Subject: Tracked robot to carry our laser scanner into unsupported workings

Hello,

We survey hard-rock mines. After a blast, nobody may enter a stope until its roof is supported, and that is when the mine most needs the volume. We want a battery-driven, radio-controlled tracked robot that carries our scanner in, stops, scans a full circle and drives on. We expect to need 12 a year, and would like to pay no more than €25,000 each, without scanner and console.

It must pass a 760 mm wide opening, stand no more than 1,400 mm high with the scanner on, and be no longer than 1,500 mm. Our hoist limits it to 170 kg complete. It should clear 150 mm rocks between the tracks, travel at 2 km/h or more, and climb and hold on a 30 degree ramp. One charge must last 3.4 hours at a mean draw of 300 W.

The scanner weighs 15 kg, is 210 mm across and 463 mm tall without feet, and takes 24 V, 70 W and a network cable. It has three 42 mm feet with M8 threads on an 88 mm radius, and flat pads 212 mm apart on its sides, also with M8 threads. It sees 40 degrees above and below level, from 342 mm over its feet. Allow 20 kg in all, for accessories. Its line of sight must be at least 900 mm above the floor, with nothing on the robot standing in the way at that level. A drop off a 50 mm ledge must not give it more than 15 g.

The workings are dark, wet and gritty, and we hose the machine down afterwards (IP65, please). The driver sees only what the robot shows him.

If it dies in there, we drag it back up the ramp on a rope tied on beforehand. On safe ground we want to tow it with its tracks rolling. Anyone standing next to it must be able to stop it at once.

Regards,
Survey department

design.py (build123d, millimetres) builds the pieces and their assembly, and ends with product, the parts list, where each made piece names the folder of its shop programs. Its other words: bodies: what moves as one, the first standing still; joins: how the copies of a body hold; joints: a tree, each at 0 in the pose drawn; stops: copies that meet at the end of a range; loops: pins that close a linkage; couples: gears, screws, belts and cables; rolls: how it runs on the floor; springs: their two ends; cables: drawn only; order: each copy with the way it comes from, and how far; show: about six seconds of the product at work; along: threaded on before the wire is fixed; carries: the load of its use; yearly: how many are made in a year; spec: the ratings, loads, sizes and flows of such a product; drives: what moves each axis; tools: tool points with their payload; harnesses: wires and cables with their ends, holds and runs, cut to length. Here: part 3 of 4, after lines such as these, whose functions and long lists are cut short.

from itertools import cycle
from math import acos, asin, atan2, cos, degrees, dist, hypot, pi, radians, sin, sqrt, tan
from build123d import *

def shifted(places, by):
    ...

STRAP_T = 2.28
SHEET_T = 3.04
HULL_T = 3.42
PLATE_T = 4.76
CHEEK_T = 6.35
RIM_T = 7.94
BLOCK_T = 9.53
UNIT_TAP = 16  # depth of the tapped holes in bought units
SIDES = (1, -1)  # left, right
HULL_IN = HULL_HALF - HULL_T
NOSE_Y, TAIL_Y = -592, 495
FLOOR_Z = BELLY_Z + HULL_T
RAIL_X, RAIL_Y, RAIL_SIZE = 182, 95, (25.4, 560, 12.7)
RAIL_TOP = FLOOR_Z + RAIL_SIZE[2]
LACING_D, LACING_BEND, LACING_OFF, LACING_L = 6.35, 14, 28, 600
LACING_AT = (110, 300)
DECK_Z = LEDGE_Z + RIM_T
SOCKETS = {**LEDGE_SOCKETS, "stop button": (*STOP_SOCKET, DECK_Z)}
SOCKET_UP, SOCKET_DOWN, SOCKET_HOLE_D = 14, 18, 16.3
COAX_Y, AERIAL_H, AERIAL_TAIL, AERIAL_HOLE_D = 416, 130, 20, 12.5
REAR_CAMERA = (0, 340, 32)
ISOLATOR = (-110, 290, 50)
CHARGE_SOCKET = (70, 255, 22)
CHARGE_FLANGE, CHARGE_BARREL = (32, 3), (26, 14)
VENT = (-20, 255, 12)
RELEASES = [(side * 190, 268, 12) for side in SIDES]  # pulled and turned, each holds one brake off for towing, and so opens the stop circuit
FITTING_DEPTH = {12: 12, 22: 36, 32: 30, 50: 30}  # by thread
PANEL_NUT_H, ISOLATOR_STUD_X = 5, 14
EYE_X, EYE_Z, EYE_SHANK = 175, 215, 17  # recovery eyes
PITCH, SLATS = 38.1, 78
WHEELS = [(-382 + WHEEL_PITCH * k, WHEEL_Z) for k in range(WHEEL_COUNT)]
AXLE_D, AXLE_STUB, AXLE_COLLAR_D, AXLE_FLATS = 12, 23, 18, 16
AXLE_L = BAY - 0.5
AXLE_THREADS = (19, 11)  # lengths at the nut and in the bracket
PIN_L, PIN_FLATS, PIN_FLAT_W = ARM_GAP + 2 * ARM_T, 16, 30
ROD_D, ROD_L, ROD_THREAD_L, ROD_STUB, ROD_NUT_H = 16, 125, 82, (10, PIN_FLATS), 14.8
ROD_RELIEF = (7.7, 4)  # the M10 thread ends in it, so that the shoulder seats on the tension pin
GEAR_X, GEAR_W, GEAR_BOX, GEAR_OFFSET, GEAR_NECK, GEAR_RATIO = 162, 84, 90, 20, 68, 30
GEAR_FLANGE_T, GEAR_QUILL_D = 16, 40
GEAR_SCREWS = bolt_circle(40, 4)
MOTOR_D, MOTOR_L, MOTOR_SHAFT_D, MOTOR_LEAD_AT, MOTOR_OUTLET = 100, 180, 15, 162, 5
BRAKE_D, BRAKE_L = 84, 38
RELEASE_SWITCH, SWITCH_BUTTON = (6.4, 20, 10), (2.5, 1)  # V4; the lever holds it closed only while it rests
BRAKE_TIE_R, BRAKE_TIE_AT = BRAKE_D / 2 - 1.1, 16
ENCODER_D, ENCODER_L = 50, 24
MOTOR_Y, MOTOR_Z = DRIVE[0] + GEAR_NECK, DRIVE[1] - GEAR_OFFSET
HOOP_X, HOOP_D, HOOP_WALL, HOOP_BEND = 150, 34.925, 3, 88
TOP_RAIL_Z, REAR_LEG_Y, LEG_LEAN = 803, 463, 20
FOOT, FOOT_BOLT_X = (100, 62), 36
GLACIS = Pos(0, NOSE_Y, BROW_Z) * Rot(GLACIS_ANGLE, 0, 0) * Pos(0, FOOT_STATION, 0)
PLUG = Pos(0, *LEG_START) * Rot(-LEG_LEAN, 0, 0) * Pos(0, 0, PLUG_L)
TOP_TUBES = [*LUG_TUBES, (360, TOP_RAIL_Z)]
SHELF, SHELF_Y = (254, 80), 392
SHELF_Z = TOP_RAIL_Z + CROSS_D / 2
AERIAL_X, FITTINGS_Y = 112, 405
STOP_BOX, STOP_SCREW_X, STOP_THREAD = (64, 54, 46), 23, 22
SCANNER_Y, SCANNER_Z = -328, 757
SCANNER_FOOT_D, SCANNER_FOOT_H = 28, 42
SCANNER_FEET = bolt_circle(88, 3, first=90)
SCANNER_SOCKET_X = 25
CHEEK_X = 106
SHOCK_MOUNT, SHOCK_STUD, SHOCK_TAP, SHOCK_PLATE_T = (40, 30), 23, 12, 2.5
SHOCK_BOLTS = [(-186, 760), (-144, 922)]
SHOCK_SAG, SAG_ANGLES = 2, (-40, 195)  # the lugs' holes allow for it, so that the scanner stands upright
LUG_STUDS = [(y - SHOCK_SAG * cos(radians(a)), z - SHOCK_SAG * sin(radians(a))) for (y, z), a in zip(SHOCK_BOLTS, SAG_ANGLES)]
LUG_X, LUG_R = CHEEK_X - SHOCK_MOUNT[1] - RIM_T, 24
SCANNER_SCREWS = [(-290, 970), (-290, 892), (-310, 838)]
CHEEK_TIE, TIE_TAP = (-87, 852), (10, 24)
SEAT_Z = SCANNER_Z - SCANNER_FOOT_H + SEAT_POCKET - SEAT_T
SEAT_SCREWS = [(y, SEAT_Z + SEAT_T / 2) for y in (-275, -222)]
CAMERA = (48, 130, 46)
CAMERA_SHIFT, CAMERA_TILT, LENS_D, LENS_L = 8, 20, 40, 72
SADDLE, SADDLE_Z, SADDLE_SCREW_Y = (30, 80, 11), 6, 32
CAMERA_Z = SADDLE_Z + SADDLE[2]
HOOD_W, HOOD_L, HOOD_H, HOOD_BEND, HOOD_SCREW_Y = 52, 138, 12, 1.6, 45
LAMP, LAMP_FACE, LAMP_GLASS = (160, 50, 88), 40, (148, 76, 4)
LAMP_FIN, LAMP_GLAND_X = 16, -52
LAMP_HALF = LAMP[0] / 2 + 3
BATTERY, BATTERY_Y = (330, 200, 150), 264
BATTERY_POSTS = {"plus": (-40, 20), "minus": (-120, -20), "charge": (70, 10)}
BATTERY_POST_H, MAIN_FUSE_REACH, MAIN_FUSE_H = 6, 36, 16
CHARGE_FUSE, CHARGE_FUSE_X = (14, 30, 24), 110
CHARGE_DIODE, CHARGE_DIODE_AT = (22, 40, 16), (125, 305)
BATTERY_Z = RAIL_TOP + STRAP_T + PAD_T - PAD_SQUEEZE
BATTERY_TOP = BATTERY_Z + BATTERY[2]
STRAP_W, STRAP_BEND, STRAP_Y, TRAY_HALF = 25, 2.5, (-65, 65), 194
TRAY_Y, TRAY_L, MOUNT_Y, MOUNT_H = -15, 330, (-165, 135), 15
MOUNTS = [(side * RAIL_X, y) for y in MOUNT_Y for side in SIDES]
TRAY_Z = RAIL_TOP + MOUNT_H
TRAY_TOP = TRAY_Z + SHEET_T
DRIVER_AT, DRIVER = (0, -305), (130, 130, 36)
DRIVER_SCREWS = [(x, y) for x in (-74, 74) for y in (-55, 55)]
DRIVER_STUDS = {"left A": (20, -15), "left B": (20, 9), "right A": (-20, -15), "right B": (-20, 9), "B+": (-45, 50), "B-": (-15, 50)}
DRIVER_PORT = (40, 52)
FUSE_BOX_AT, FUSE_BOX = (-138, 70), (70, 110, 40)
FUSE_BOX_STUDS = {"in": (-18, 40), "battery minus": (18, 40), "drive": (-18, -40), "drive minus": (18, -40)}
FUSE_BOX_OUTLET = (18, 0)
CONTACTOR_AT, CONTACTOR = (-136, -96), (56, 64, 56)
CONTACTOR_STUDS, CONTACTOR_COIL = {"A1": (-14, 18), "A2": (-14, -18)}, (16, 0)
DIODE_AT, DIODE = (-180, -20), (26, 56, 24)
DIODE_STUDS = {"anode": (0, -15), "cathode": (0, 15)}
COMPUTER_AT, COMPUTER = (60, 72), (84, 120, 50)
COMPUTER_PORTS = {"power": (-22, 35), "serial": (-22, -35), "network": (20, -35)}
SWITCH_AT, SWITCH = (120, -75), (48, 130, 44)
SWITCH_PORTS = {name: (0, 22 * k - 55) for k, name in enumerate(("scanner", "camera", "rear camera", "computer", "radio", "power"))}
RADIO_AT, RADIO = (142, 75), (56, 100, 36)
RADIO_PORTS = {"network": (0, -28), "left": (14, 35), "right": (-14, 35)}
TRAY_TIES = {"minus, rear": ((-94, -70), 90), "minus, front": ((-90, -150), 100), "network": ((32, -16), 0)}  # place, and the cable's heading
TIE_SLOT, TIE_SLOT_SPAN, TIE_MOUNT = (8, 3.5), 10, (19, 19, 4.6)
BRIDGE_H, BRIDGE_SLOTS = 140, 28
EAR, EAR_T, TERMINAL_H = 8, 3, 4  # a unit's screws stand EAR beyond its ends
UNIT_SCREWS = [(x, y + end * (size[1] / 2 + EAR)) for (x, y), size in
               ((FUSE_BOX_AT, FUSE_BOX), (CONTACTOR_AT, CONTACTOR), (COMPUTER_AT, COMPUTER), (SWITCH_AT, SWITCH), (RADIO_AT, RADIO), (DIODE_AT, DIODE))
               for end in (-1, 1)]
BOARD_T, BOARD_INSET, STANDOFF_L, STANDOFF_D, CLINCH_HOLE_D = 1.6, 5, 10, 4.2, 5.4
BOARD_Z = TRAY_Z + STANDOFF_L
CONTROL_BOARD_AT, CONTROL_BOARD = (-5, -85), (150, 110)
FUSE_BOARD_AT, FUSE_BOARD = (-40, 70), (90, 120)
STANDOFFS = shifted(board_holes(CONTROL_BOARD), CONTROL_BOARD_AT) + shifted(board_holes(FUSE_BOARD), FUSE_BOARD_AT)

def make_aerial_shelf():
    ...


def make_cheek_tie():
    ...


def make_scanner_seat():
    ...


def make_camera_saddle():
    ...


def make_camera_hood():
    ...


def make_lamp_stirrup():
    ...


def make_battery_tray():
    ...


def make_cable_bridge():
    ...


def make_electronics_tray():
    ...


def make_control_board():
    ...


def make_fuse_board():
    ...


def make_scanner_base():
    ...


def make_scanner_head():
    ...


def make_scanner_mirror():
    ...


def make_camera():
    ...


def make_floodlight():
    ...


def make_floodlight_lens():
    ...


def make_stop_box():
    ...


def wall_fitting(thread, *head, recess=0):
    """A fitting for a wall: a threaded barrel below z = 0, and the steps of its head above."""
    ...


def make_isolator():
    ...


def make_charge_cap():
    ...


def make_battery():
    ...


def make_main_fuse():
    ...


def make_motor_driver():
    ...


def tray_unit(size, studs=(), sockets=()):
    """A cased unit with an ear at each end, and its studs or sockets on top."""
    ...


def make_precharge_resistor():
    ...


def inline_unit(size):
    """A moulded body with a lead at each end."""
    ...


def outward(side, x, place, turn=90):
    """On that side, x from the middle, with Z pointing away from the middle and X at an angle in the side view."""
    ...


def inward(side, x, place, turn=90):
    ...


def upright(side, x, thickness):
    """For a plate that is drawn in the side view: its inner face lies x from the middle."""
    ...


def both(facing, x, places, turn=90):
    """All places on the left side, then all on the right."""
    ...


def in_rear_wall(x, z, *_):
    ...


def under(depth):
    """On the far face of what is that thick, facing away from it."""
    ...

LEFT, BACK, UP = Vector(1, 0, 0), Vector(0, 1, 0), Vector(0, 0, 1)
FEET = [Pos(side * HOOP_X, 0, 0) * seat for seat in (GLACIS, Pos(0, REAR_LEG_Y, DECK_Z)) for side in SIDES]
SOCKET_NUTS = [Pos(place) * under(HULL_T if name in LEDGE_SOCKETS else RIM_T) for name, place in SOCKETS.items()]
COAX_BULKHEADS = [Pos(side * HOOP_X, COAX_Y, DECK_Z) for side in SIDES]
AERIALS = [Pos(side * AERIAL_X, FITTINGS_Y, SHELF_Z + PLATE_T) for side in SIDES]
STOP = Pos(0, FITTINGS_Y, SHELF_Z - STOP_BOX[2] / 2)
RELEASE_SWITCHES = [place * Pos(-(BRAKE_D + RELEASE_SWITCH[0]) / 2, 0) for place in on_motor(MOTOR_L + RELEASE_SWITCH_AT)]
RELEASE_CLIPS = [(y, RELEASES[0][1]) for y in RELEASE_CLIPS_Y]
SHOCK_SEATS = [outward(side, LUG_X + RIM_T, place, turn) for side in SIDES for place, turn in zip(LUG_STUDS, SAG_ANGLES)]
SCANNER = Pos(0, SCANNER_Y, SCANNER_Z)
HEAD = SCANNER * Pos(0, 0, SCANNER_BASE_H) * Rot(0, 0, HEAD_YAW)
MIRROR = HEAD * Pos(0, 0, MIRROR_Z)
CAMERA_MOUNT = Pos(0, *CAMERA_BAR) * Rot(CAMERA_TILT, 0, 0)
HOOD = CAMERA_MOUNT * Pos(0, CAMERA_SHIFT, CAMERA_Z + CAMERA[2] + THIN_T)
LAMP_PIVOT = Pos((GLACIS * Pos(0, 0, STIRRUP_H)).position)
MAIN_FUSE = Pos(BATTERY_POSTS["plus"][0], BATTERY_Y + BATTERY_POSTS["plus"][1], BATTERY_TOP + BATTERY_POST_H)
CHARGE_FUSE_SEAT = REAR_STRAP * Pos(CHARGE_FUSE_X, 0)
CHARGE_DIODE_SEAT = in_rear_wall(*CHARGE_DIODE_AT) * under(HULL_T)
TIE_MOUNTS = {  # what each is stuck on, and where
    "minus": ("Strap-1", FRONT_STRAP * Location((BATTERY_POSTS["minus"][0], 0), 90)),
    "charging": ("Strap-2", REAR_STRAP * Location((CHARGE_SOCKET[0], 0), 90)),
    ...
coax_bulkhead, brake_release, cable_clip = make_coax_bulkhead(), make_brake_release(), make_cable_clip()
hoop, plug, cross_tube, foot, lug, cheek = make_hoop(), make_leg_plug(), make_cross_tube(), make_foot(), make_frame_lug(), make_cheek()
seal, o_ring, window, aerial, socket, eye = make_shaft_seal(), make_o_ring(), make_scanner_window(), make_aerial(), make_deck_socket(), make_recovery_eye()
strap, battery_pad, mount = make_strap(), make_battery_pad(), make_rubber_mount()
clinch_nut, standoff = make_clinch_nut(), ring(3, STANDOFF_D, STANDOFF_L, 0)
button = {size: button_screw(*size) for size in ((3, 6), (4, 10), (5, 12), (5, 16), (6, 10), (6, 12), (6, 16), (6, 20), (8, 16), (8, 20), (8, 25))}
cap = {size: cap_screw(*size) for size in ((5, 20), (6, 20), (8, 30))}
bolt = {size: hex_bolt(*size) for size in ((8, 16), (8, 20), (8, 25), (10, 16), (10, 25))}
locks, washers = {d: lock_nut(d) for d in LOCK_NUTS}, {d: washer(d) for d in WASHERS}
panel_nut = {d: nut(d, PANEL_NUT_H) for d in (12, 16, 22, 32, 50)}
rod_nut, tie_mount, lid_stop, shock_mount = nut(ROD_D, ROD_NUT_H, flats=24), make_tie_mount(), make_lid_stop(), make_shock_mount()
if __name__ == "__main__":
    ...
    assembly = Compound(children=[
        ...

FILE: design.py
        *[Pos(0, *place) * cross_tube for place in TOP_TUBES],  # Cross tube
        *[place * foot for place in FEET],  # Foot
        *[place * Pos(side * FOOT_BOLT_X, 0, CHEEK_T) * bolt[8, 20] for place in FEET[:2] for side in SIDES],  # Front foot bolt
        *[place * Pos(side * FOOT_BOLT_X, 0, CHEEK_T) * bolt[8, 25] for place in FEET[2:] for side in SIDES],  # Rear foot bolt
        *[upright(side, LUG_X, RIM_T) * lug for side in SIDES],  # Frame lug
        *[place * shock_mount for place in SHOCK_SEATS],  # Shock mount
        *[upright(side, CHEEK_X, CHEEK_T) * cheek for side in SIDES],  # Cheek
        *[place * bolt[10, 16] for place in both(outward, CHEEK_X + CHEEK_T, SHOCK_BOLTS)],  # Cheek bolt
        *[place * locks[10] for place in both(inward, LUG_X, LUG_STUDS)],  # Cheek nut
        inward(1, CHEEK_X, CHEEK_TIE) * make_cheek_tie(),  # Cheek tie-1
        *[place * bolt[10, 25] for place in both(outward, CHEEK_X + CHEEK_T, [CHEEK_TIE])],  # Tie screw
        Pos(0, SCANNER_Y, SEAT_Z) * make_scanner_seat(),  # Scanner seat-1
        *[place * button[6, 20] for place in both(outward, CHEEK_X + CHEEK_T, SEAT_SCREWS)],  # Seat screw
        SCANNER * make_scanner_base(),  # Scanner base-1
        HEAD * make_scanner_head(),  # Scanner head-1
        *[MIRROR * Rot(0, turn, 0) * window for turn in (0, 180)],  # Scanner window
        MIRROR * make_scanner_mirror(),  # Scanner mirror-1
        *[place * button[8, 20] for place in both(outward, CHEEK_X + CHEEK_T, SCANNER_SCREWS)],  # Scanner side screw
        *[Pos(x, SCANNER_Y + y, SEAT_Z) * under(0) * button[8, 25] for x, y in SCANNER_FEET],  # Scanner foot screw

        CAMERA_MOUNT * make_camera_saddle(),  # Camera saddle-1
        *[CAMERA_MOUNT * Pos(0, end * SADDLE_SCREW_Y, SADDLE_Z) * under(0) * cap[5, 20] for end in SIDES],  # Camera screw
        CAMERA_MOUNT * Pos(0, 0, CAMERA_Z) * make_camera(),  # Camera-1
        HOOD * make_camera_hood(),  # Camera hood-1
        *[HOOD * Pos(0, end * HOOD_SCREW_Y, 0) * button[3, 6] for end in SIDES],  # Hood screw
        GLACIS * make_lamp_stirrup(),  # Lamp stirrup-1
        *[GLACIS * Pos(side * FOOT_BOLT_X, 0, SHEET_T) * bolt[8, 16] for side in SIDES],  # Stirrup bolt
        LAMP_PIVOT * make_floodlight(),  # Floodlight-1
        LAMP_PIVOT * make_floodlight_lens(),  # Floodlight lens-1
        *[LAMP_PIVOT * place * button[8, 16] for place in both(outward, LAMP_HALF + SHEET_T, [(0, 0)])],  # Lamp screw
        *[Pos(place) * socket for place in SOCKETS.values()],  # Deck socket
        *[place * panel_nut[16] for place in SOCKET_NUTS],  # Socket nut
        *[place * coax_bulkhead for place in COAX_BULKHEADS],  # Coax bulkhead
        *[place * under(RIM_T) * panel_nut[12] for place in COAX_BULKHEADS],  # Bulkhead nut
        Pos(0, SHELF_Y, SHELF_Z) * make_aerial_shelf(),  # Aerial shelf-1
        *[place * aerial for place in AERIALS],  # Aerial
        *[place * under(PLATE_T) * panel_nut[12] for place in AERIALS],  # Aerial nut
        STOP * make_stop_box(),  # Stop box-1
        STOP * Pos(0, STOP_BOX[1] / 2) * Rot(-90, 0, 0) * wall_fitting(STOP_THREAD, (30, 10), (20, 8), (40, 14)),  # Stop button-1
        *[Pos(side * STOP_SCREW_X, FITTINGS_Y, SHELF_Z + PLATE_T) * button[5, 16] for side in SIDES],  # Stop box screw
        *[in_rear_wall(*place) * brake_release for place in RELEASES],  # Brake release
        *[in_rear_wall(*place) * under(HULL_T) * panel_nut[12] for place in RELEASES],  # Release nut
        *[place * cable_clip for place in both(inward, HULL_IN, RELEASE_CLIPS, 0)],  # Cable clip
        in_rear_wall(*ISOLATOR) * make_isolator(),  # Isolator-1
        in_rear_wall(*ISOLATOR) * under(HULL_T) * panel_nut[50],  # Isolator nut-1
        in_rear_wall(*CHARGE_SOCKET) * wall_fitting(CHARGE_SOCKET[2], CHARGE_FLANGE, CHARGE_BARREL, recess=16),  # Charge socket-1
        in_rear_wall(*CHARGE_SOCKET) * Pos(0, 0, CHARGE_FLANGE[1]) * make_charge_cap(),  # Charge cap-1
        in_rear_wall(*CHARGE_SOCKET) * under(HULL_T) * panel_nut[22],  # Charge socket nut-1
        in_rear_wall(*REAR_CAMERA) * wall_fitting(REAR_CAMERA[2], (44, 18), recess=24),  # Rear camera-1
        in_rear_wall(*REAR_CAMERA) * under(HULL_T) * panel_nut[32],  # Rear camera nut-1
        in_rear_wall(*VENT) * wall_fitting(VENT[2], (18, 7)),  # Vent-1
        in_rear_wall(*VENT) * under(HULL_T) * panel_nut[12],  # Vent nut-1

        Pos(0, BATTERY_Y, RAIL_TOP) * make_battery_tray(),  # Battery tray-1
        *[Pos(0, BATTERY_Y + y, RAIL_TOP + STRAP_T) * battery_pad for y in STRAP_Y],  # Battery pad
        Pos(0, BATTERY_Y, BATTERY_Z) * make_battery(),  # Battery-1
        *[Pos(0, BATTERY_Y + y, RAIL_TOP + STRAP_T) * strap for y in STRAP_Y],  # Strap
        *[Pos(side * RAIL_X, BATTERY_Y + y, RAIL_TOP + 2 * STRAP_T) * button[6, 16] for y in STRAP_Y for side in SIDES],  # Strap screw
        MAIN_FUSE * make_main_fuse(),  # Main fuse-1
        MAIN_FUSE * Pos(0, 0, EAR_T) * bolt[8, 16],  # Terminal bolt-1
        CHARGE_FUSE_SEAT * inline_unit(CHARGE_FUSE),  # Charge fuse-1
        CHARGE_DIODE_SEAT * inline_unit(CHARGE_DIODE),  # Charge diode-1
        Pos(*DRIVER_AT, FLOOR_Z + BLOCK_T) * make_motor_driver(),  # Motor driver-1
        *[Pos(*place, FLOOR_Z + BLOCK_T + EAR_T) * button[5, 12] for place in shifted(DRIVER_SCREWS, DRIVER_AT)],  # Driver screw
        *[Pos(*place, RAIL_TOP) * mount for place in MOUNTS],  # Rubber mount
        Pos(0, 0, TRAY_Z) * make_electronics_tray(),  # Electronics tray-1
        Pos(0, MOUNT_Y[0], TRAY_TOP) * make_cable_bridge(),  # Cable bridge-1
        *[Pos(*place, TRAY_TOP + STRAP_T) * button[6, 12] for place in MOUNTS[:2]],  # Bridge screw
        *[Pos(*place, TRAY_TOP) * button[6, 10] for place in MOUNTS[2:]],  # Tray screw
        *[Pos(*place, TRAY_Z) * under(0) * clinch_nut for place in UNIT_SCREWS],  # Clinch nut
        *[Pos(*place, TRAY_TOP + EAR_T) * button[4, 10] for place in UNIT_SCREWS],  # Unit screw
        Pos(*FUSE_BOX_AT, TRAY_TOP) * tray_unit(FUSE_BOX, FUSE_BOX_STUDS.values(), [FUSE_BOX_OUTLET]),  # Fuse box-1
        Pos(*CONTACTOR_AT, TRAY_TOP) * tray_unit(CONTACTOR, CONTACTOR_STUDS.values(), [CONTACTOR_COIL]),  # Contactor-1
        Pos(*CONTACTOR_AT, TRAY_TOP) * outward(1, CONTACTOR[0] / 2, (0, CONTACTOR[2] / 2 + 4), 0) * make_precharge_resistor(),  # Precharge resistor-1
        Pos(*DIODE_AT, TRAY_TOP) * tray_unit(DIODE, DIODE_STUDS.values()),  # Return diode-1
        Pos(*COMPUTER_AT, TRAY_TOP) * tray_unit(COMPUTER, sockets=COMPUTER_PORTS.values()),  # Computer-1

        Pos(*SWITCH_AT, TRAY_TOP) * tray_unit(SWITCH, sockets=SWITCH_PORTS.values()),  # Ethernet switch-1
        Pos(*RADIO_AT, TRAY_TOP) * tray_unit(RADIO, sockets=RADIO_PORTS.values()),  # Radio-1
        *[Pos(*place, TRAY_Z) * standoff for place in STANDOFFS],  # Standoff
        Pos(*CONTROL_BOARD_AT, BOARD_Z) * make_control_board(),  # Control board-1
        Pos(*FUSE_BOARD_AT, BOARD_Z) * make_fuse_board(),  # Fuse board-1
        *[Pos(*place, BOARD_Z + BOARD_T) * button[3, 6] for place in STANDOFFS],  # Board screw
        *[place * tie_mount for _, place in TIE_MOUNTS.values()],  # Tie mount
    ])


# Wiring
#
# Rails, all from the 25.6 V battery through the 100 A main fuse and the isolator:
#   DRIVE         80 A fuse, contactor, motor driver (2 x 30 A, 60 A peak), 16 mm2
#                 Across the contactor, 47 ohm precharge the driver (0.5 A at most, which turns no motor), and a diode returns braking current.
#   SERVICE       15 A fuse, to the fuse board, 2.5 mm2, and from there:
#   CONTROL_24V   7.5 A; on the control board 3 A for stop circuit, brakes and the 5 V converter (1 A), and 3 A for the lamp
#   SCANNER_24V   5 A; the scanner holds the drivers and encoders of its own two axes
#   NETWORK_24V   2 A; the switch feeds both cameras and the radio over Ethernet
#   COMPUTER_24V  2 A
# Charging: 12 A from the capped socket through a blocking diode, which leaves its pins dead, and a 15 A fuse to the battery's charging port.
# The rear wall is wired before the battery goes in; the battery's own lugs and plug go on last.
# Motors: driver studs A and B, by their own 6 mm2 leads. Brakes: control board J4 and J5. Encoders: J6 and J7.
# Stop button: J2, in series with the watchdog relay, the contactor's coil (J3) and both brakes. J3 also reads the contactor's auxiliary contact.
# Release switches: pins 4 and 5 of J4 and J5, in series with the stop button. With a brake held off by hand, or unplugged, the contactor can't close.
# Inclinometers and battery monitor sit on the control board.

def socket_of(copy, by, at, out=UP, row=LEFT, **more):
    return {"on": copy, "by": by, "at": tuple(at), "out": tuple(Vector(out).normalized()), "row": tuple(row), **more}


def top_of(copy, centre, size, places, base=TRAY_TOP):
    """Gives a unit's upright sockets by name, or its M6 studs if the way of the lug is given."""
    def end(name, by="ring M6", lug=None, **more):
        at = (*shifted([places[name]], centre)[0], base + size[2] + TERMINAL_H)
        return socket_of(copy, by, at, lug, UP) if lug else socket_of(copy, by, at, **more)
    return end


def control(ref):
    return {"board": "Control board-1", "ref": ref, "keyed": "labels and lead length"}


def fused(ref):
    return {"board": "Fuse board-1", "ref": ref, "keyed": "labels and lead length"}


def deck(name, by, inside=None, **more):
    """A plug on top of a deck socket, or an angled one beneath it, whose cable leaves the way that inside gives."""
    at = Vector(SOCKETS[name]) + UP * (-SOCKET_DOWN if inside else SOCKET_UP)
    angled = {"exit": tuple(inside)} if inside else {}
    return socket_of(f"Deck socket-{list(SOCKETS).index(name) + 1}", by, at, -UP if inside else UP,
                     keyed="pin pattern; the two network sockets may be swapped", **angled, **more)


def behind(copy, by, fitting, **more):
    return socket_of(copy, by, (fitting[0], TAIL_Y - FITTING_DEPTH[fitting[2]], fitting[1]), -BACK, **more)


def isolator_stud(side, out):
    at = (ISOLATOR[0] + side * ISOLATOR_STUD_X, TAIL_Y - FITTING_DEPTH[ISOLATOR[2]] - TERMINAL_H, ISOLATOR[1])
    return socket_of("Isolator-1", "ring M8", at, out, -BACK)


def battery_post(name, rise=0):
    return BATTERY_POSTS[name][0], BATTERY_Y + BATTERY_POSTS[name][1], BATTERY_TOP + BATTERY_POST_H + rise


def tie(copy, at, along, **more):
    return {"tie": copy, "at": tuple(at), "along": tuple(along), **more}


def on_mount(name, d):
    base, place = TIE_MOUNTS[name]
    seat, late = Plane(place).offset(TIE_MOUNT[2] + d / 2 + TIE_GAP), {"after": BATTERY_IN} if base.startswith("Strap") else {}
    return tie(f"Tie mount-{list(TIE_MOUNTS).index(name) + 1}", seat.origin, seat.x_dir, **late)


def on_bridge(x, d):
    return tie("Cable bridge-1", (x, MOUNT_Y[0], TRAY_TOP + BRIDGE_H + d / 2 + TIE_GAP), BACK)


def on_bar(side, y, d, above=-1):
    return tie(f"Lacing bar-{SIDES.index(side) + 1}", (side * (HULL_IN - LACING_OFF), y, LACING_AT[1] + above * ((LACING_D + d) / 2 + TIE_GAP)), BACK)


def on_tray(name, d):
    place, turn = TRAY_TIES[name]
    return tie("Electronics tray-1", (*place, TRAY_TOP + d / 2 + TIE_GAP), LEFT.rotate(Axis.Z, turn))


def on_leg(side, station, d):
    return tie(f"Hoop-{SIDES.index(side) + 1}", (PLUG * Pos(side * HOOP_X, (HOOP_D + d) / 2 + TIE_GAP, station)).position, Plane(PLUG).z_dir)


def on_rear_leg(side, z, d, face=-BACK):
    return tie(f"Hoop-{SIDES.index(side) + 1}", Vector(side * HOOP_X, REAR_LEG_Y, z) + face * ((HOOP_D + d) / 2 + TIE_GAP), UP)


def lead(name, start, *way, wires=(), cable=None, cover=None, after="Tray screw-1"):
    """A harness of one run. The way lists free lengths, points and ties, and ends with the far end."""
    *between, end = way
    holds = {f"tie {k}": hold for k, hold in enumerate(between) if isinstance(hold, dict)}
    via = ["a", *[f"tie {k}" if isinstance(step, dict) else step for k, step in enumerate(between)], "b"]
    return {"name": name, "after": after, "ends": {"a": start, "b": end}, "holds": holds, "runs": [{"via": via, "cover": cover} if cover else via],
            "wires": [[net, f"a.{pin}", f"b.{pin}", *rest] for pin, (net, *rest) in enumerate(wires, 1)],
            "cables": [{**cable, "from": "a", "to": "b"}] if cable else []}


def heavy(net, colour):
    return [(net, f"16 mm2 silicone {colour}", 60)]


def pair(plus, minus, size, amps):
    return [(plus, f"{size} red", amps), (minus, f"{size} black", amps)]


def cored(kind, d, amps, *nets, start=(1, 2, 3, 4), end=(1, 2, 3, 4)):
    """A cable whose cores take those pins at its start and at its end."""
    colours = ("brown", "blue", "white", "black")
    return {"kind": kind, "d": d, "cores": [[net, str(a), str(b), colour, amps] for net, a, b, colour in zip(nets, start, end, colours)]}


fuse_box = top_of("Fuse box-1", FUSE_BOX_AT, FUSE_BOX, {**FUSE_BOX_STUDS, "service": FUSE_BOX_OUTLET})
contactor = top_of("Contactor-1", CONTACTOR_AT, CONTACTOR, {**CONTACTOR_STUDS, "coil": CONTACTOR_COIL})
return_diode = top_of("Return diode-1", DIODE_AT, DIODE, DIODE_STUDS)
motor_driver = top_of("Motor driver-1", DRIVER_AT, DRIVER, {**DRIVER_STUDS, "serial": DRIVER_PORT}, FLOOR_Z + BLOCK_T)
computer = top_of("Computer-1", COMPUTER_AT, COMPUTER, COMPUTER_PORTS)
network = top_of("Ethernet switch-1", SWITCH_AT, SWITCH, SWITCH_PORTS)
radio = top_of("Radio-1", RADIO_AT, RADIO, RADIO_PORTS)
scanner_socket = {side: (side * SCANNER_SOCKET_X, SCANNER_Y, SCANNER_Z - SOCKET_UP) for side in SIDES}
aerial_foot, coax_foot = [{side: place.position - UP * AERIAL_TAIL for side, place in zip(SIDES, places)} for places in (AERIALS, COAX_BULKHEADS)]

BATTERY_IN = "Terminal bolt-1"
TIE_GAP, HEAVY_D, CHARGE_D, PAIR_D, QUAD_D, STOP_D, CORD_D, CAT6_D, COAX_D = 0.3, 7.6, 4, 3.6, 4.6, 4.5, 5.6, 5.5, 2.8
CAT6 = {"kind": "Cat6 black", "d": CAT6_D, "amps": 0.3}
COAX = {"kind": "coax", "d": COAX_D, "amps": 0.1}
M12_SUPPLY = (1, 3)  # IEC 61076-2: plus, brown, on pin 1; return, blue, on pin 3
SCANNER_CORD = ("2x0.75 cable", CORD_D, 2.8, "SCANNER_24V", "GND")
LAMP_CORD = ("2x0.75 cable", CORD_D, 1.4, "LAMP_24V", "LAMP_LOW")
STOP_CORD = cored("2x0.34 cable", STOP_D, 1.3, "+24V", "STOP_RETURN")


def drive_leads(index, name, brake_plug, encoder_plug, stop_in, stop_out):
    side, net = SIDES[index], name.upper()

    def outlet(piece, radius, station, **more):
        return socket_of(f"{piece}-{index + 1}", "lead", (side * (GEAR_X - radius), MOTOR_Y + station, MOTOR_Z), LEFT * -side, BACK, **more)

    switch_top = (RELEASE_SWITCHES[index] * Pos(0, 0, RELEASE_SWITCH[2] / 2)).position + UP * RELEASE_SWITCH[1] / 2
    brake_top = (side * GEAR_X, MOTOR_Y + MOTOR_L + BRAKE_TIE_AT, MOTOR_Z + BRAKE_TIE_R + TIE_MOUNT[2] + PAIR_D / 2 + TIE_GAP)
    brake_harness = {
        "name": f"{name} brake", "after": "Tray screw-1",
        "ends": {"coil": outlet("Brake", BRAKE_D / 2, MOTOR_L + BRAKE_L / 2, pitch=2), "board": control(brake_plug),
                 "switch": socket_of(f"Release switch-{index + 1}", "lead", switch_top, UP, BACK, pitch=2)},
        "holds": {"brake": tie(f"Brake-{index + 1}", brake_top, LEFT), "bridge": on_bridge(side * 40, QUAD_D)},
        "runs": [{"via": via, "cover": "sleeve"} for via in (["coil", 170, "bridge", 155, "board"], ["switch", 70, "brake", 180, "bridge"])],
        "wires": [["SAFE_24V", "coil.1", "board.1", "0.34 mm2 red", 0.5], ["BRAKE_LOW", "coil.2", "board.2", "0.34 mm2 black", 0.5],
                  [stop_in, "switch.1", "board.4", "0.34 mm2 brown", 1.3], [stop_out, "switch.2", "board.5", "0.34 mm2 blue", 1.3]],
    }
    return [
        *[lead(f"{name} motor {pole}", outlet("Motor stator", MOTOR_D / 2 + MOTOR_OUTLET, MOTOR_LEAD_AT + shift), 105,
               motor_driver(f"{name} {pole}", lug=LEFT * side), wires=[(f"{net}_MOTOR_{pole}", f"6 mm2 silicone {colour}", 30)])
          for pole, shift, colour in (("A", -6, "red"), ("B", 6, "black"))],
        brake_harness,
        lead(f"{name} encoder", outlet("Encoder", ENCODER_D / 2, MOTOR_L + BRAKE_L + ENCODER_L / 2), 145, on_bridge(side * 60, 4.4), 160,
             control(encoder_plug), cable=cored("4x0.14 screened cable", 4.4, 0.03, "+5V", "GND", f"{net}_A", f"{net}_B")),
    ]


def inline_lead(copy, seat, size, end, **more):
    return socket_of(copy, "lead", (seat * Pos(0, end * size[1] / 2, size[2] / 2)).position, Plane(seat).y_dir * end, **more)


CHARGING = {
    "name": "charging", "after": "Tray screw-1",
    "ends": {"socket": behind("Charge socket-1", "lead", CHARGE_SOCKET, pitch=8),
             "battery": socket_of("Battery-1", "XT60", battery_post("charge"), after=BATTERY_IN),
             **{f"diode {name}": inline_lead("Charge diode-1", CHARGE_DIODE_SEAT, CHARGE_DIODE, end) for name, end in (("in", -1), ("out", 1))},
             **{f"fuse {name}": inline_lead("Charge fuse-1", CHARGE_FUSE_SEAT, CHARGE_FUSE, end, after=BATTERY_IN) for name, end in (("in", 1), ("out", -1))}},
    "holds": {"tie": on_mount("charging", CHARGE_D)},
    "runs": [["socket", 190, "tie", 72, "battery"], ["socket", 100, "diode in"], ["diode out", 170, "fuse in"], ["battery", 76, "fuse out"]],
    "wires": [[net, start, end, f"2.5 mm2 silicone {colour}", 12] for net, start, end, colour in (
        ("GND", "socket.1", "battery.1", "black"), ("CHARGER", "socket.2", "diode in.1", "red"),
        ("CHARGE", "diode out.1", "fuse in.1", "red"), ("CHARGE_FUSED", "fuse out.1", "battery.2", "red"))],
}
HARNESSES = [
    lead("battery plus", socket_of("Main fuse-1", "ring M8", (MAIN_FUSE * Pos(-MAIN_FUSE_REACH, 0, MAIN_FUSE_H + TERMINAL_H)).position, BACK, UP,
                                   after=BATTERY_IN),
         92, on_mount("plus", HEAVY_D), 135, isolator_stud(1, UP), wires=heavy("BATTERY", "red")),
    lead("switched plus", isolator_stud(-1, -LEFT), 125, on_bar(-1, 370, HEAVY_D), 145, on_bar(-1, 230, HEAVY_D), 130, fuse_box("in", lug=(-1, 2)),
         wires=heavy("SWITCHED", "red")),
    lead("battery minus", socket_of("Battery-1", "ring M8", battery_post("minus", TERMINAL_H), -BACK, UP), 35, on_mount("minus", HEAVY_D), 170,
         fuse_box("battery minus", lug=BACK), wires=heavy("GND", "black"), after=BATTERY_IN),
    lead("drive feed", fuse_box("drive", lug=-BACK), 90, contactor("A1", lug=BACK), wires=heavy("DRIVE_FUSED", "red")),
    lead("drive plus", contactor("A2", lug=(2, -3)), 170, motor_driver("B+", lug=(-2, 3)), wires=heavy("DRIVE", "red")),
    lead("return anode", contactor("A2", lug=-LEFT), 95, return_diode("anode", lug=-BACK), wires=[("DRIVE", "10 mm2 silicone red", 20)]),
    lead("return cathode", return_diode("cathode", lug=(-2, 1)), 85, fuse_box("drive", lug=(-2, 1)), wires=[("DRIVE_FUSED", "10 mm2 silicone red", 20)]),
    lead("drive minus", fuse_box("drive minus", lug=(1, -3)), 110, on_tray("minus, rear", HEAVY_D), 82, on_tray("minus, front", HEAVY_D), 130,
         motor_driver("B-", lug=(-1, 2)), wires=heavy("GND", "black")),
    lead("service feed", fuse_box("service", "XT60", row=BACK), 78, fused("J1"), wires=pair("SERVICE", "GND", "2.5 mm2 silicone", 8)[::-1]),
    CHARGING,
    *drive_leads(0, "left", "J4", "J6", "STOP_RETURN", "LEFT_SET"),
    *drive_leads(1, "right", "J5", "J7", "LEFT_SET", "BRAKES_SET"),
    lead("driver serial", control("J8"), 175, motor_driver("serial", "JST XH 3"),
         cable=cored("3x0.25 screened cable", 4.8, 0.01, "DRIVER_TX", "DRIVER_RX", "GND")),
    lead("contactor coil", control("J3"), 95, contactor("coil", "Micro-Fit 2x2", row=BACK), cover="sleeve",
         wires=[*pair("SAFE_24V", "GND", "0.34 mm2", 0.3), ("CONTACT_SENSE", "0.34 mm2 white", 0.01), ("GND", "0.34 mm2 blue", 0.01)]),
    lead("stop button inside", deck("stop button", "M12 4", LEFT, row=BACK), 190, on_bar(1, 375, STOP_D), 145, on_bar(1, 235, STOP_D),
         145, on_bar(1, 95, STOP_D), 170, on_mount("stop button", STOP_D), 155, control("J2"), cable=STOP_CORD),
    lead("control supply", fused("J2"), 125, control("J1"), wires=pair("CONTROL_24V", "GND", "1 mm2", 3.6), cover="twisted"),
    lead("computer supply", fused("J5"), 90, computer("power", "pluggable 3.81 2"), wires=pair("COMPUTER_24V", "GND", "0.34 mm2", 0.6), cover="twisted"),
    lead("network supply", fused("J4"), 145, (8, 40, 245), on_tray("network", PAIR_D), 125, network("power", "pluggable 3.81 2"),
         wires=pair("NETWORK_24V", "GND", "0.34 mm2", 1), cover="twisted"),
    lead("computer serial", control("J9"), 145, computer("serial", "pluggable 3.81 3"),
         cable=cored("3x0.25 screened cable", 4.8, 0.01, "HOST_TX", "HOST_RX", "GND")),
    lead("computer link", network("computer", "RJ45"), 160, computer("network", "RJ45"), cable=CAT6),
    lead("radio link", network("radio", "RJ45"), 135, radio("network", "RJ45"), cable=CAT6),
    lead("rear camera", behind("Rear camera-1", "RJ45", REAR_CAMERA), 140, on_mount("rear camera", CAT6_D), 195, on_bar(1, 290, CAT6_D, 1),
         145, on_bar(1, 150, CAT6_D, 1), 145, on_bar(1, 10, CAT6_D, 1), 155, network("rear camera", "RJ45"), cable=CAT6),
    lead("left aerial inside", socket_of("Coax bulkhead-1", "SMA", coax_foot[1], -UP, exit=tuple(-BACK)), 90, on_mount("left aerial, rear", COAX_D),
         135, on_mount("left aerial, front", COAX_D), 150, radio("left", "SMA"), cable=COAX),
    lead("right aerial inside", socket_of("Coax bulkhead-2", "SMA", coax_foot[-1], -UP, BACK, exit=tuple(LEFT)), 105, on_mount("right aerial, deck", COAX_D),
         130, on_mount("right aerial, rear", COAX_D), 145, on_mount("right aerial, front", COAX_D), 165, radio("right", "SMA"), cable=COAX),
    lead("scanner supply inside", deck("scanner power", "M12 power", BACK), 295, on_bridge(-80, CORD_D), 310, fused("J3"),
         cable=cored(*SCANNER_CORD, start=M12_SUPPLY)),
    lead("lamp inside", deck("lamp", "M12 4", BACK), 295, on_bridge(-20, CORD_D), 170, control("J10"), cable=cored(*LAMP_CORD, start=M12_SUPPLY)),
    lead("camera inside", deck("camera", "M12 8", BACK), 300, on_bridge(90, CAT6_D), 115, network("camera", "RJ45"), cable=CAT6),
    lead("scanner data inside", deck("scanner data", "M12 8", BACK), 300, on_bridge(120, CAT6_D), 100, network("scanner", "RJ45"), cable=CAT6),
    *[lead(name, socket_of("Scanner base-1", by, scanner_socket[side], -UP), 210, on_leg(side, 225, CORD_D), 77, on_leg(side, 150, CORD_D), 125,
           deck(name, by), cable=cable, after="Lid screw-1")
      for name, side, by, cable in (("scanner power", -1, "M12 power", cored(*SCANNER_CORD, start=M12_SUPPLY, end=M12_SUPPLY)),
                                    ("scanner data", 1, "M12 8", CAT6))],
    lead("camera", socket_of("Camera-1", "M12 8", (CAMERA_MOUNT * Pos(0, CAMERA_SHIFT + CAMERA[1] / 2 + SOCKET_UP, CAMERA_Z + CAMERA[2] / 2)).position,
                             Plane(CAMERA_MOUNT).y_dir, exit=tuple(-Plane(CAMERA_MOUNT).z_dir)), 230, deck("camera", "M12 8"), cable=CAT6, after="Lid screw-1"),
    lead("lamp", socket_of("Floodlight-1", "lead", (LAMP_PIVOT * Pos(LAMP_GLAND_X, LAMP[1] - LAMP_FACE + LAMP_FIN, 0)).position, BACK), 78,
         deck("lamp", "M12 4", exit=tuple(-BACK)), cable=cored(*LAMP_CORD, end=M12_SUPPLY), after="Lid screw-1"),
    *[lead(f"{name} aerial", socket_of(f"Aerial-{k}", "SMA", aerial_foot[side], -UP), 130, on_rear_leg(side, 680, COAX_D), 142, on_rear_leg(side, 540, COAX_D),
           115, socket_of(f"Coax bulkhead-{k}", "SMA", (side * HOOP_X, COAX_Y, DECK_Z + SOCKET_UP)), cable=COAX, after="Lid screw-1")
      for k, (name, side) in enumerate(zip(("left", "right"), SIDES), 1)],
    lead("stop button", socket_of("Stop box-1", "M12 4", (STOP * under(STOP_BOX[2] / 2 + SOCKET_UP)).position, -UP, BACK, exit=tuple(LEFT)),
         180, on_rear_leg(1, 660, STOP_D, -LEFT), 92, on_rear_leg(1, 570, STOP_D, -LEFT), 135, deck("stop button", "M12 4"), cable=STOP_CORD, after="Lid screw-1"),
]


# Pieces

BLACK, SIDE_GREY, DECK_GREY = "#1d1d20 paint", "#3a3733 paint", "#2b3338 paint"
SHEET_ALLOY, BAR_ALLOY, STAINLESS = "aluminium 5052-H32", "aluminium 6061-T6", "stainless steel 304"
GEARMOTOR = ("gearmotor: right-angle hypoid gearbox 30:1, DC motor 24 V 500 W 3000 rpm, "
             "spring brake 1.5 N m 12 W with hand release and its microswitch, encoder 500 lines")
LASER_SCANNER = "terrestrial laser scanner 360 x 80 degrees with servo motors for head and mirror, 24 V 70 W"
FLOODLIGHT = "LED floodlight 24 V 36 W IP67"
STOP_STATION = "latching emergency stop button 22 mm, 24 V 6 A, in a die-cast box with M12 socket, IP67"
CHARGE_INLET = "charging socket 48 V 16 A with leads and screw cap, IP67"
MAIN_CONTACTOR = "sealed contactor 150 A, coil 24 V 6 W, with auxiliary contact and 47 ohm precharge resistor"
SEALED_6201, SEALED_6205 = [f"stainless ball bearing {size}-2RS, sealed on both sides and greased for life" for size in (6201, 6205)]
COARSE = {3: 0.5, 4: 0.7, 5: 0.8, 6: 1, 8: 1.25, 10: 1.5, 12: 1.75, 16: 2}


def thread(d, place, length, male=False, pitch=None):
    """A thread from a place, down its Z."""
    return {"male": male, "d": d, "pitch": pitch or COARSE[d], "from": tuple(place.position), "to": tuple((place * Pos(0, 0, -length)).position)}


def made(material, finish, *names):
    return {name: {"folder": name.lower().replace(" ", "_"), "material": material, "finish": finish} for name in names}


def standard(code, *names, finish="stainless steel"):
    return {name: {"bought": code, "finish": finish} for name in names}


def unit(name, finish, grams, *threads, material="aluminium"):
    return {"bought": name, "finish": finish, "material": material, "grams": grams, "threads": list(threads)}


def panel_unit(name, finish, grams, d, length=None, material="PA6"):
    return unit(name, finish, grams, thread(d, Pos(), length or FITTING_DEPTH[d], True, 1.5), material=material)


def panel_nuts(d, grams, *names):
    return {name: unit(f"panel nut M{d}x1.5", "nickel", grams, thread(d, Pos(0, 0, PANEL_NUT_H), PANEL_NUT_H, pitch=1.5), material="brass") for name in names}


def bonded_seals(d, grams, *names):
    return {name: unit(f"bonded seal M{d}, stainless ring with NBR lip", "stainless steel", grams, material=STAINLESS) for name in names}


def gearbox_threads(side):
    return [thread(8, outward(side, HULL_IN - GEAR_X, place), GEAR_FLANGE_T) for place in GEAR_SCREWS]


PIECES = {
    **made(SHEET_ALLOY, BLACK, "Hull tub", "Hull side", "Inner plate", "Lamp stirrup", "Motor rest"),
    **made(BAR_ALLOY, BLACK, "Deck rim", "Foot pad", "Floor rail", "Driver pad", "Cross tube", "Leg plug", "Foot", "Frame lug", "Cheek",
           "Cheek tie", "Scanner seat", "Camera saddle", "Axle bracket", "Spacer", "Tension arm", "Front bracket",
           "Inner housing", "Outer housing", "Tow bar", "Aerial shelf"),
    **made("aluminium 6061-T4", BLACK, "Hoop", "Lacing bar"),
    **made(SHEET_ALLOY, SIDE_GREY, "Left plate", "Right plate"),
    **made(SHEET_ALLOY, DECK_GREY, "Lid"),
    **made(SHEET_ALLOY, "aluminium", "Camera hood", "Battery tray", "Strap", "Cable bridge", "Electronics tray", "Lid stop"),
    **made(STAINLESS, "stainless steel", "Cleat", "Axle shim", "End washer", "Spring seat", "Clamp ring"),
    **made("stainless steel 303", "stainless steel", "Wheel axle", "Idler axle", "Bearing sleeve", "Shaft ring", "Tension pin", "Tension rod",
           "Arm pivot", "Spring plunger"),
    **made("spring steel", BLACK, "Recoil spring"),
    **made("steel C45", "zinc steel", "Sprocket", "Sprocket hub"),
    **made("stainless steel 420", "stainless steel", "Drive shaft"),
    **made("acetal (POM)", "black plastic", "Road wheel", "Tension anchor"),
    **made("HDPE", "black plastic", "Chain guide", "Inner ramp guide", "Outer ramp guide"),
    **made("foam", "black rubber", "Lid gasket", "Battery pad"),  # closed-cell EPDM
    **made("FR4", "green plastic", "Control board", "Fuse board"),

    "Chain": unit(f"hinged slat chain ISO 4348 C13S, {SLATS} links", "stainless steel", 7600, material=STAINLESS),
    "Left gearbox": unit(GEARMOTOR, "aluminium", 1500, *gearbox_threads(1)),
    "Right gearbox": unit(GEARMOTOR, "aluminium", 1500, *gearbox_threads(-1)),
    "Gearbox output": unit(GEARMOTOR, "steel", 850, material="steel"),
    "Motor stator": unit(GEARMOTOR, "black paint", 2900, material="steel"),
    "Motor rotor": unit(GEARMOTOR, "copper", 1900, material="steel"),
    "Brake": unit(GEARMOTOR, "zinc steel", 800, material="steel"),
    "Release switch": unit(GEARMOTOR, "black plastic", 5, material="PBT-GF30"),  # sealed, 3 A at 30 V
    "Encoder": unit(GEARMOTOR, "black plastic", 50, material="PA6"),
    "Key": unit("parallel key DIN 6885 A 8x7x40", "steel", 17, material="steel"),
    "Shaft seal": unit("double-lip shaft seal DIN 3760 25x40x7", "black rubber", 9, material="rubber NBR"),
    "Wheel bearing inner": unit(SEALED_6201, "stainless steel", 10, material="stainless steel 420"),
    "Wheel bearing outer": unit(SEALED_6201, "stainless steel", 27, material="stainless steel 420"),
    "Shaft bearing inner": unit(SEALED_6205, "stainless steel", 40, material="stainless steel 420"),
    "Shaft bearing outer": unit(SEALED_6205, "stainless steel", 90, material="stainless steel 420"),
    "Arm bush": unit("flanged polymer plain bush ISO 3547 16x18x9, dry running", "grey plastic", 1, material="PA6-GF30"),
    "Shock mount": unit("high-damping rubber mount 40x30 with M10 stud and bush, 45 N/mm in shear", "black rubber", 90,
                        thread(10, Pos(), SHOCK_STUD, True), thread(10, Pos(SHOCK_SAG, 0, SHOCK_MOUNT[1]), SHOCK_TAP), material="rubber CR"),
    **bonded_seals(5, 0.4, "Lid screw seal"),
    **bonded_seals(8, 0.7, "Hull screw seal", "Post screw seal", "Gearbox screw seal"),
    "Scanner base": unit(LASER_SCANNER, "aluminium", 10000,
                         *[thread(8, place, UNIT_TAP) for place in both(outward, CHEEK_X, shifted(SCANNER_SCREWS, (-SCANNER_Y, -SCANNER_Z)))],
                         *[thread(8, Pos(*place) * under(SCANNER_FOOT_H), UNIT_TAP) for place in SCANNER_FEET]),
    "Scanner head": unit(LASER_SCANNER, "aluminium", 4400),
    "Scanner window": unit(LASER_SCANNER, "#0c0c10 plastic", 50, material="glass"),
    "Scanner mirror": unit(LASER_SCANNER, "chrome", 500),
    "Camera": unit("network camera IP67, PoE 4 W", "black paint", 480,
                   *[thread(5, Pos(0, end * SADDLE_SCREW_Y) * under(0), UNIT_TAP) for end in SIDES],
                   *[thread(3, Pos(0, CAMERA_SHIFT + end * HOOD_SCREW_Y, CAMERA[2]), UNIT_TAP / 2) for end in SIDES]),
    "Floodlight": unit(FLOODLIGHT, "black paint", 800, *[thread(8, place, UNIT_TAP) for place in both(outward, LAMP_HALF, [(0, 0)])]),
    "Floodlight lens": unit(FLOODLIGHT, "white plastic", 55, material="PC"),
    "Aerial": panel_unit("whip aerial 2.4 GHz with SMA bulkhead, IP67", "black plastic", 45, 12, AERIAL_TAIL),
    "Deck socket": panel_unit("bulkhead feed-through socket M12, IP67", "nickel", 30, 16, SOCKET_DOWN, "brass"),
    "Coax bulkhead": panel_unit("SMA bulkhead feed-through, IP67", "nickel", 20, 12, AERIAL_TAIL, "brass"),
    "Stop button": unit(STOP_STATION, "red plastic", 60, material="PA6"),
    "Stop box": unit(STOP_STATION, "black paint", 170, *[thread(5, Pos(side * STOP_SCREW_X, 0, STOP_BOX[2] / 2), UNIT_TAP) for side in SIDES]),
    "Brake release": panel_unit("sealed turn-to-lock T-handle with Bowden cable", "yellow plastic", 130, RELEASES[0][2]),
    "Cable clip": unit("self-adhesive cable clip 5 mm", "black plastic", 1, material="PA6"),
    "Isolator": panel_unit("battery isolator switch 48 V 150 A, IP66", "red plastic", 190, ISOLATOR[2]),
    "Charge socket": panel_unit(CHARGE_INLET, "black plastic", 40, CHARGE_SOCKET[2]),
    "Charge cap": unit(CHARGE_INLET, "black plastic", 8, thread(CHARGE_BARREL[0], under(0), CHARGE_BARREL[1], pitch=1.5), material="PA6"),
    "Rear camera": panel_unit("panel network camera with ring of white LEDs, IP67, PoE 7 W", "black paint", 120, REAR_CAMERA[2], material="aluminium"),
    "Vent": panel_unit("membrane vent plug IP67", "black plastic", 4, VENT[2]),
    **panel_nuts(12, 5, "Aerial nut", "Vent nut", "Bulkhead nut", "Release nut"),
    **panel_nuts(16, 6, "Socket nut"),
    **panel_nuts(22, 10, "Charge socket nut"),
    **panel_nuts(32, 18, "Rear camera nut"),
    **panel_nuts(50, 38, "Isolator nut"),
    "Recovery eye": unit("eye bolt DIN 580 M10", "stainless steel", 105, thread(10, Pos(), EYE_SHANK, True), material=STAINLESS),
    "Battery": unit("LiFePO4 battery 25.6 V 50 Ah with BMS protection, thermistor and two handles", "#27364a plastic", 12000,
                    thread(8, Pos(*BATTERY_POSTS["plus"], BATTERY[2] + BATTERY_POST_H), UNIT_TAP), material="ABS"),
    "Main fuse": unit("battery terminal fuse 58 V 100 A", "red plastic", 70, material="PBT-GF30"),
    "Charge fuse": unit("in-line blade fuse 32 V 15 A with adhesive pad", "black plastic", 18, material="PA6"),
    "Charge diode": unit("potted ideal diode 60 V 20 A with adhesive pad", "black plastic", 25, material="PA6"),
    "Return diode": unit("Schottky diode module 100 V 80 A, insulated base", "black plastic", 90, material="PBT-GF30"),
    "Fuse box": unit("bolt-down fuse box 58 V: drive fuse 80 A, service fuse 15 A, minus bar", "black plastic", 260, material="PBT-GF30"),
    "Contactor": unit(MAIN_CONTACTOR, "grey plastic", 350, material="PBT-GF30"),
    "Precharge resistor": unit(MAIN_CONTACTOR, "brass", 15),
    "Motor driver": unit("dual DC motor driver 24 V, 2 x 30 A, 60 A peak", "#b8481c paint", 750),
    "Computer": unit("fanless computer 24 V 15 W", "dark grey paint", 650),
    "Ethernet switch": unit("Ethernet switch, 5 ports with PoE, 24 V 5 W", "#2f5f8f paint", 320),
    "Radio": unit("2.4 GHz radio link, PoE 7 W", "light grey paint", 240),
    "Tie mount": unit("self-adhesive cable tie mount 19x19", "black plastic", 0.7, material="PA6"),
    "Rubber mount": unit("rubber mount 20x15 with M6 stud and bush", "black rubber", 14,
                         thread(6, Pos(), 10, True), thread(6, Pos(0, 0, MOUNT_H), UNIT_TAP / 2), material="rubber NR"),

    # Screws in tapped holes are set with medium threadlocker, which is not listed as a join
    **standard("ORING 93x2", "Housing O-ring", finish="black rubber"),
    **standard("ISO7380 M3x6", "Hood screw", "Board screw"),
    **standard("ISO7380 M4x10", "Unit screw"),
    **standard("ISO7380 M5x12", "Driver screw"),
    **standard("ISO7380 M5x16", "Lid screw", "Stop box screw", finish="blackened steel"),
    **standard("ISO7380 M6x10", "Tray screw"),
    **standard("ISO7380 M6x12", "Bridge screw"),
    **standard("ISO7380 M6x16", "Strap screw"),
    **standard("ISO7380 M6x20", "Seat screw"),
    **standard("ISO7380 M8x16", "Bracket screw", "Lamp screw"),
    **standard("ISO7380 M8x20", "Hull screw", "Outer post screw", "Scanner side screw"),
    **standard("ISO7380 M8x20", "Ramp screw", finish="blackened steel"),
    **standard("ISO7380 M8x25", "Inner post screw", "Scanner foot screw"),
    **standard("ISO4762 M5x20", "Camera screw"),
    **standard("ISO4762 M6x20", "Sprocket screw"),
    **standard("ISO4762 M8x30", "Gearbox screw"),
    **standard("ISO10642 M5x25", "Housing screw", finish=SIDE_GREY),
    **standard("ISO10642 M8x25", "Arm screw"),
    **standard("ISO4017 M8x16", "Terminal bolt", "Stirrup bolt"),
    **standard("ISO4017 M8x20", "Front foot bolt", "Pivot screw"),
    **standard("ISO4017 M8x25", "Rear foot bolt"),
    **standard("ISO4017 M10x16", "Cheek bolt"),
    **standard("ISO4017 M10x25", "Shaft bolt", "Tie screw"),
    **standard("ISO2338 10x50", "Cage pin"),
    **standard("ISO4032 M16", "Tension nut", "Jam nut"),
    **standard("ISO7040 M8", "Hull nut"),
    **standard("ISO7040 M10", "Cheek nut"),
    **standard("ISO7040 M12", "Axle nut"),
    **standard("ISO7089 M12", "Axle washer"),
    **standard("CLINCH M4", "Clinch nut"),
    **standard(f"STANDOFF M3x{STANDOFF_L}", "Standoff"),
}
PIECES["Charge socket"]["threads"].append(thread(CHARGE_BARREL[0], under(-CHARGE_FLANGE[1]), CHARGE_BARREL[1], True, 1.5))
PIECES["Wheel axle"]["threads"] = [thread(AXLE_D, under(AXLE_STUB), AXLE_THREADS[0], True), thread(AXLE_D, Pos(0, 0, AXLE_L), AXLE_THREADS[1], True)]
PIECES["Axle bracket"]["threads"] = [thread(AXLE_D, under(0), BLOCK_T)]
PIECES["Front bracket"]["threads"] = [thread(AXLE_D, Pos(*WHEELS[0]) * under(0), BLOCK_T)]
PIECES["Tension rod"]["threads"] = [thread(ROD_D, Pos(), ROD_THREAD_L, True), thread(ROD_STUB[0], under(-ROD_RELIEF[1]), ROD_STUB[1] - ROD_RELIEF[1], True)]
PIECES["Tension pin"]["threads"] = [thread(ROD_STUB[0], Pos(0, PIN_FLATS / 2, PIN_L / 2) * Rot(-90, 0, 0), PIN_FLATS)]


# Bodies, joints and order of assembly

def copies(name, count, after=0):
    return [f"{name}-{after + k + 1}" for k in range(count)]


def put(names, way, travel=40):
    return {"put": [names] if isinstance(names, str) else names, "from": tuple(way), "travel": travel}


def by_hatch(names, *moves):
    """For what is lowered through the open deck; the moves lead from its place to beneath the hatch."""
    return {"put": names, "path": [tuple(move) for move in (*moves, UP * 240)]}


def group(name, *steps):
    return {"group": name, "steps": [{"put": [steps[0]]}, *steps[1:]]}


def tie_mounts_on(*bases):
    return [copy for copy, base in STUCK_ON if base in bases]


OFF_GLACIS, OFF_CAMERA = Plane(GLACIS).z_dir, Plane(CAMERA_MOUNT).z_dir
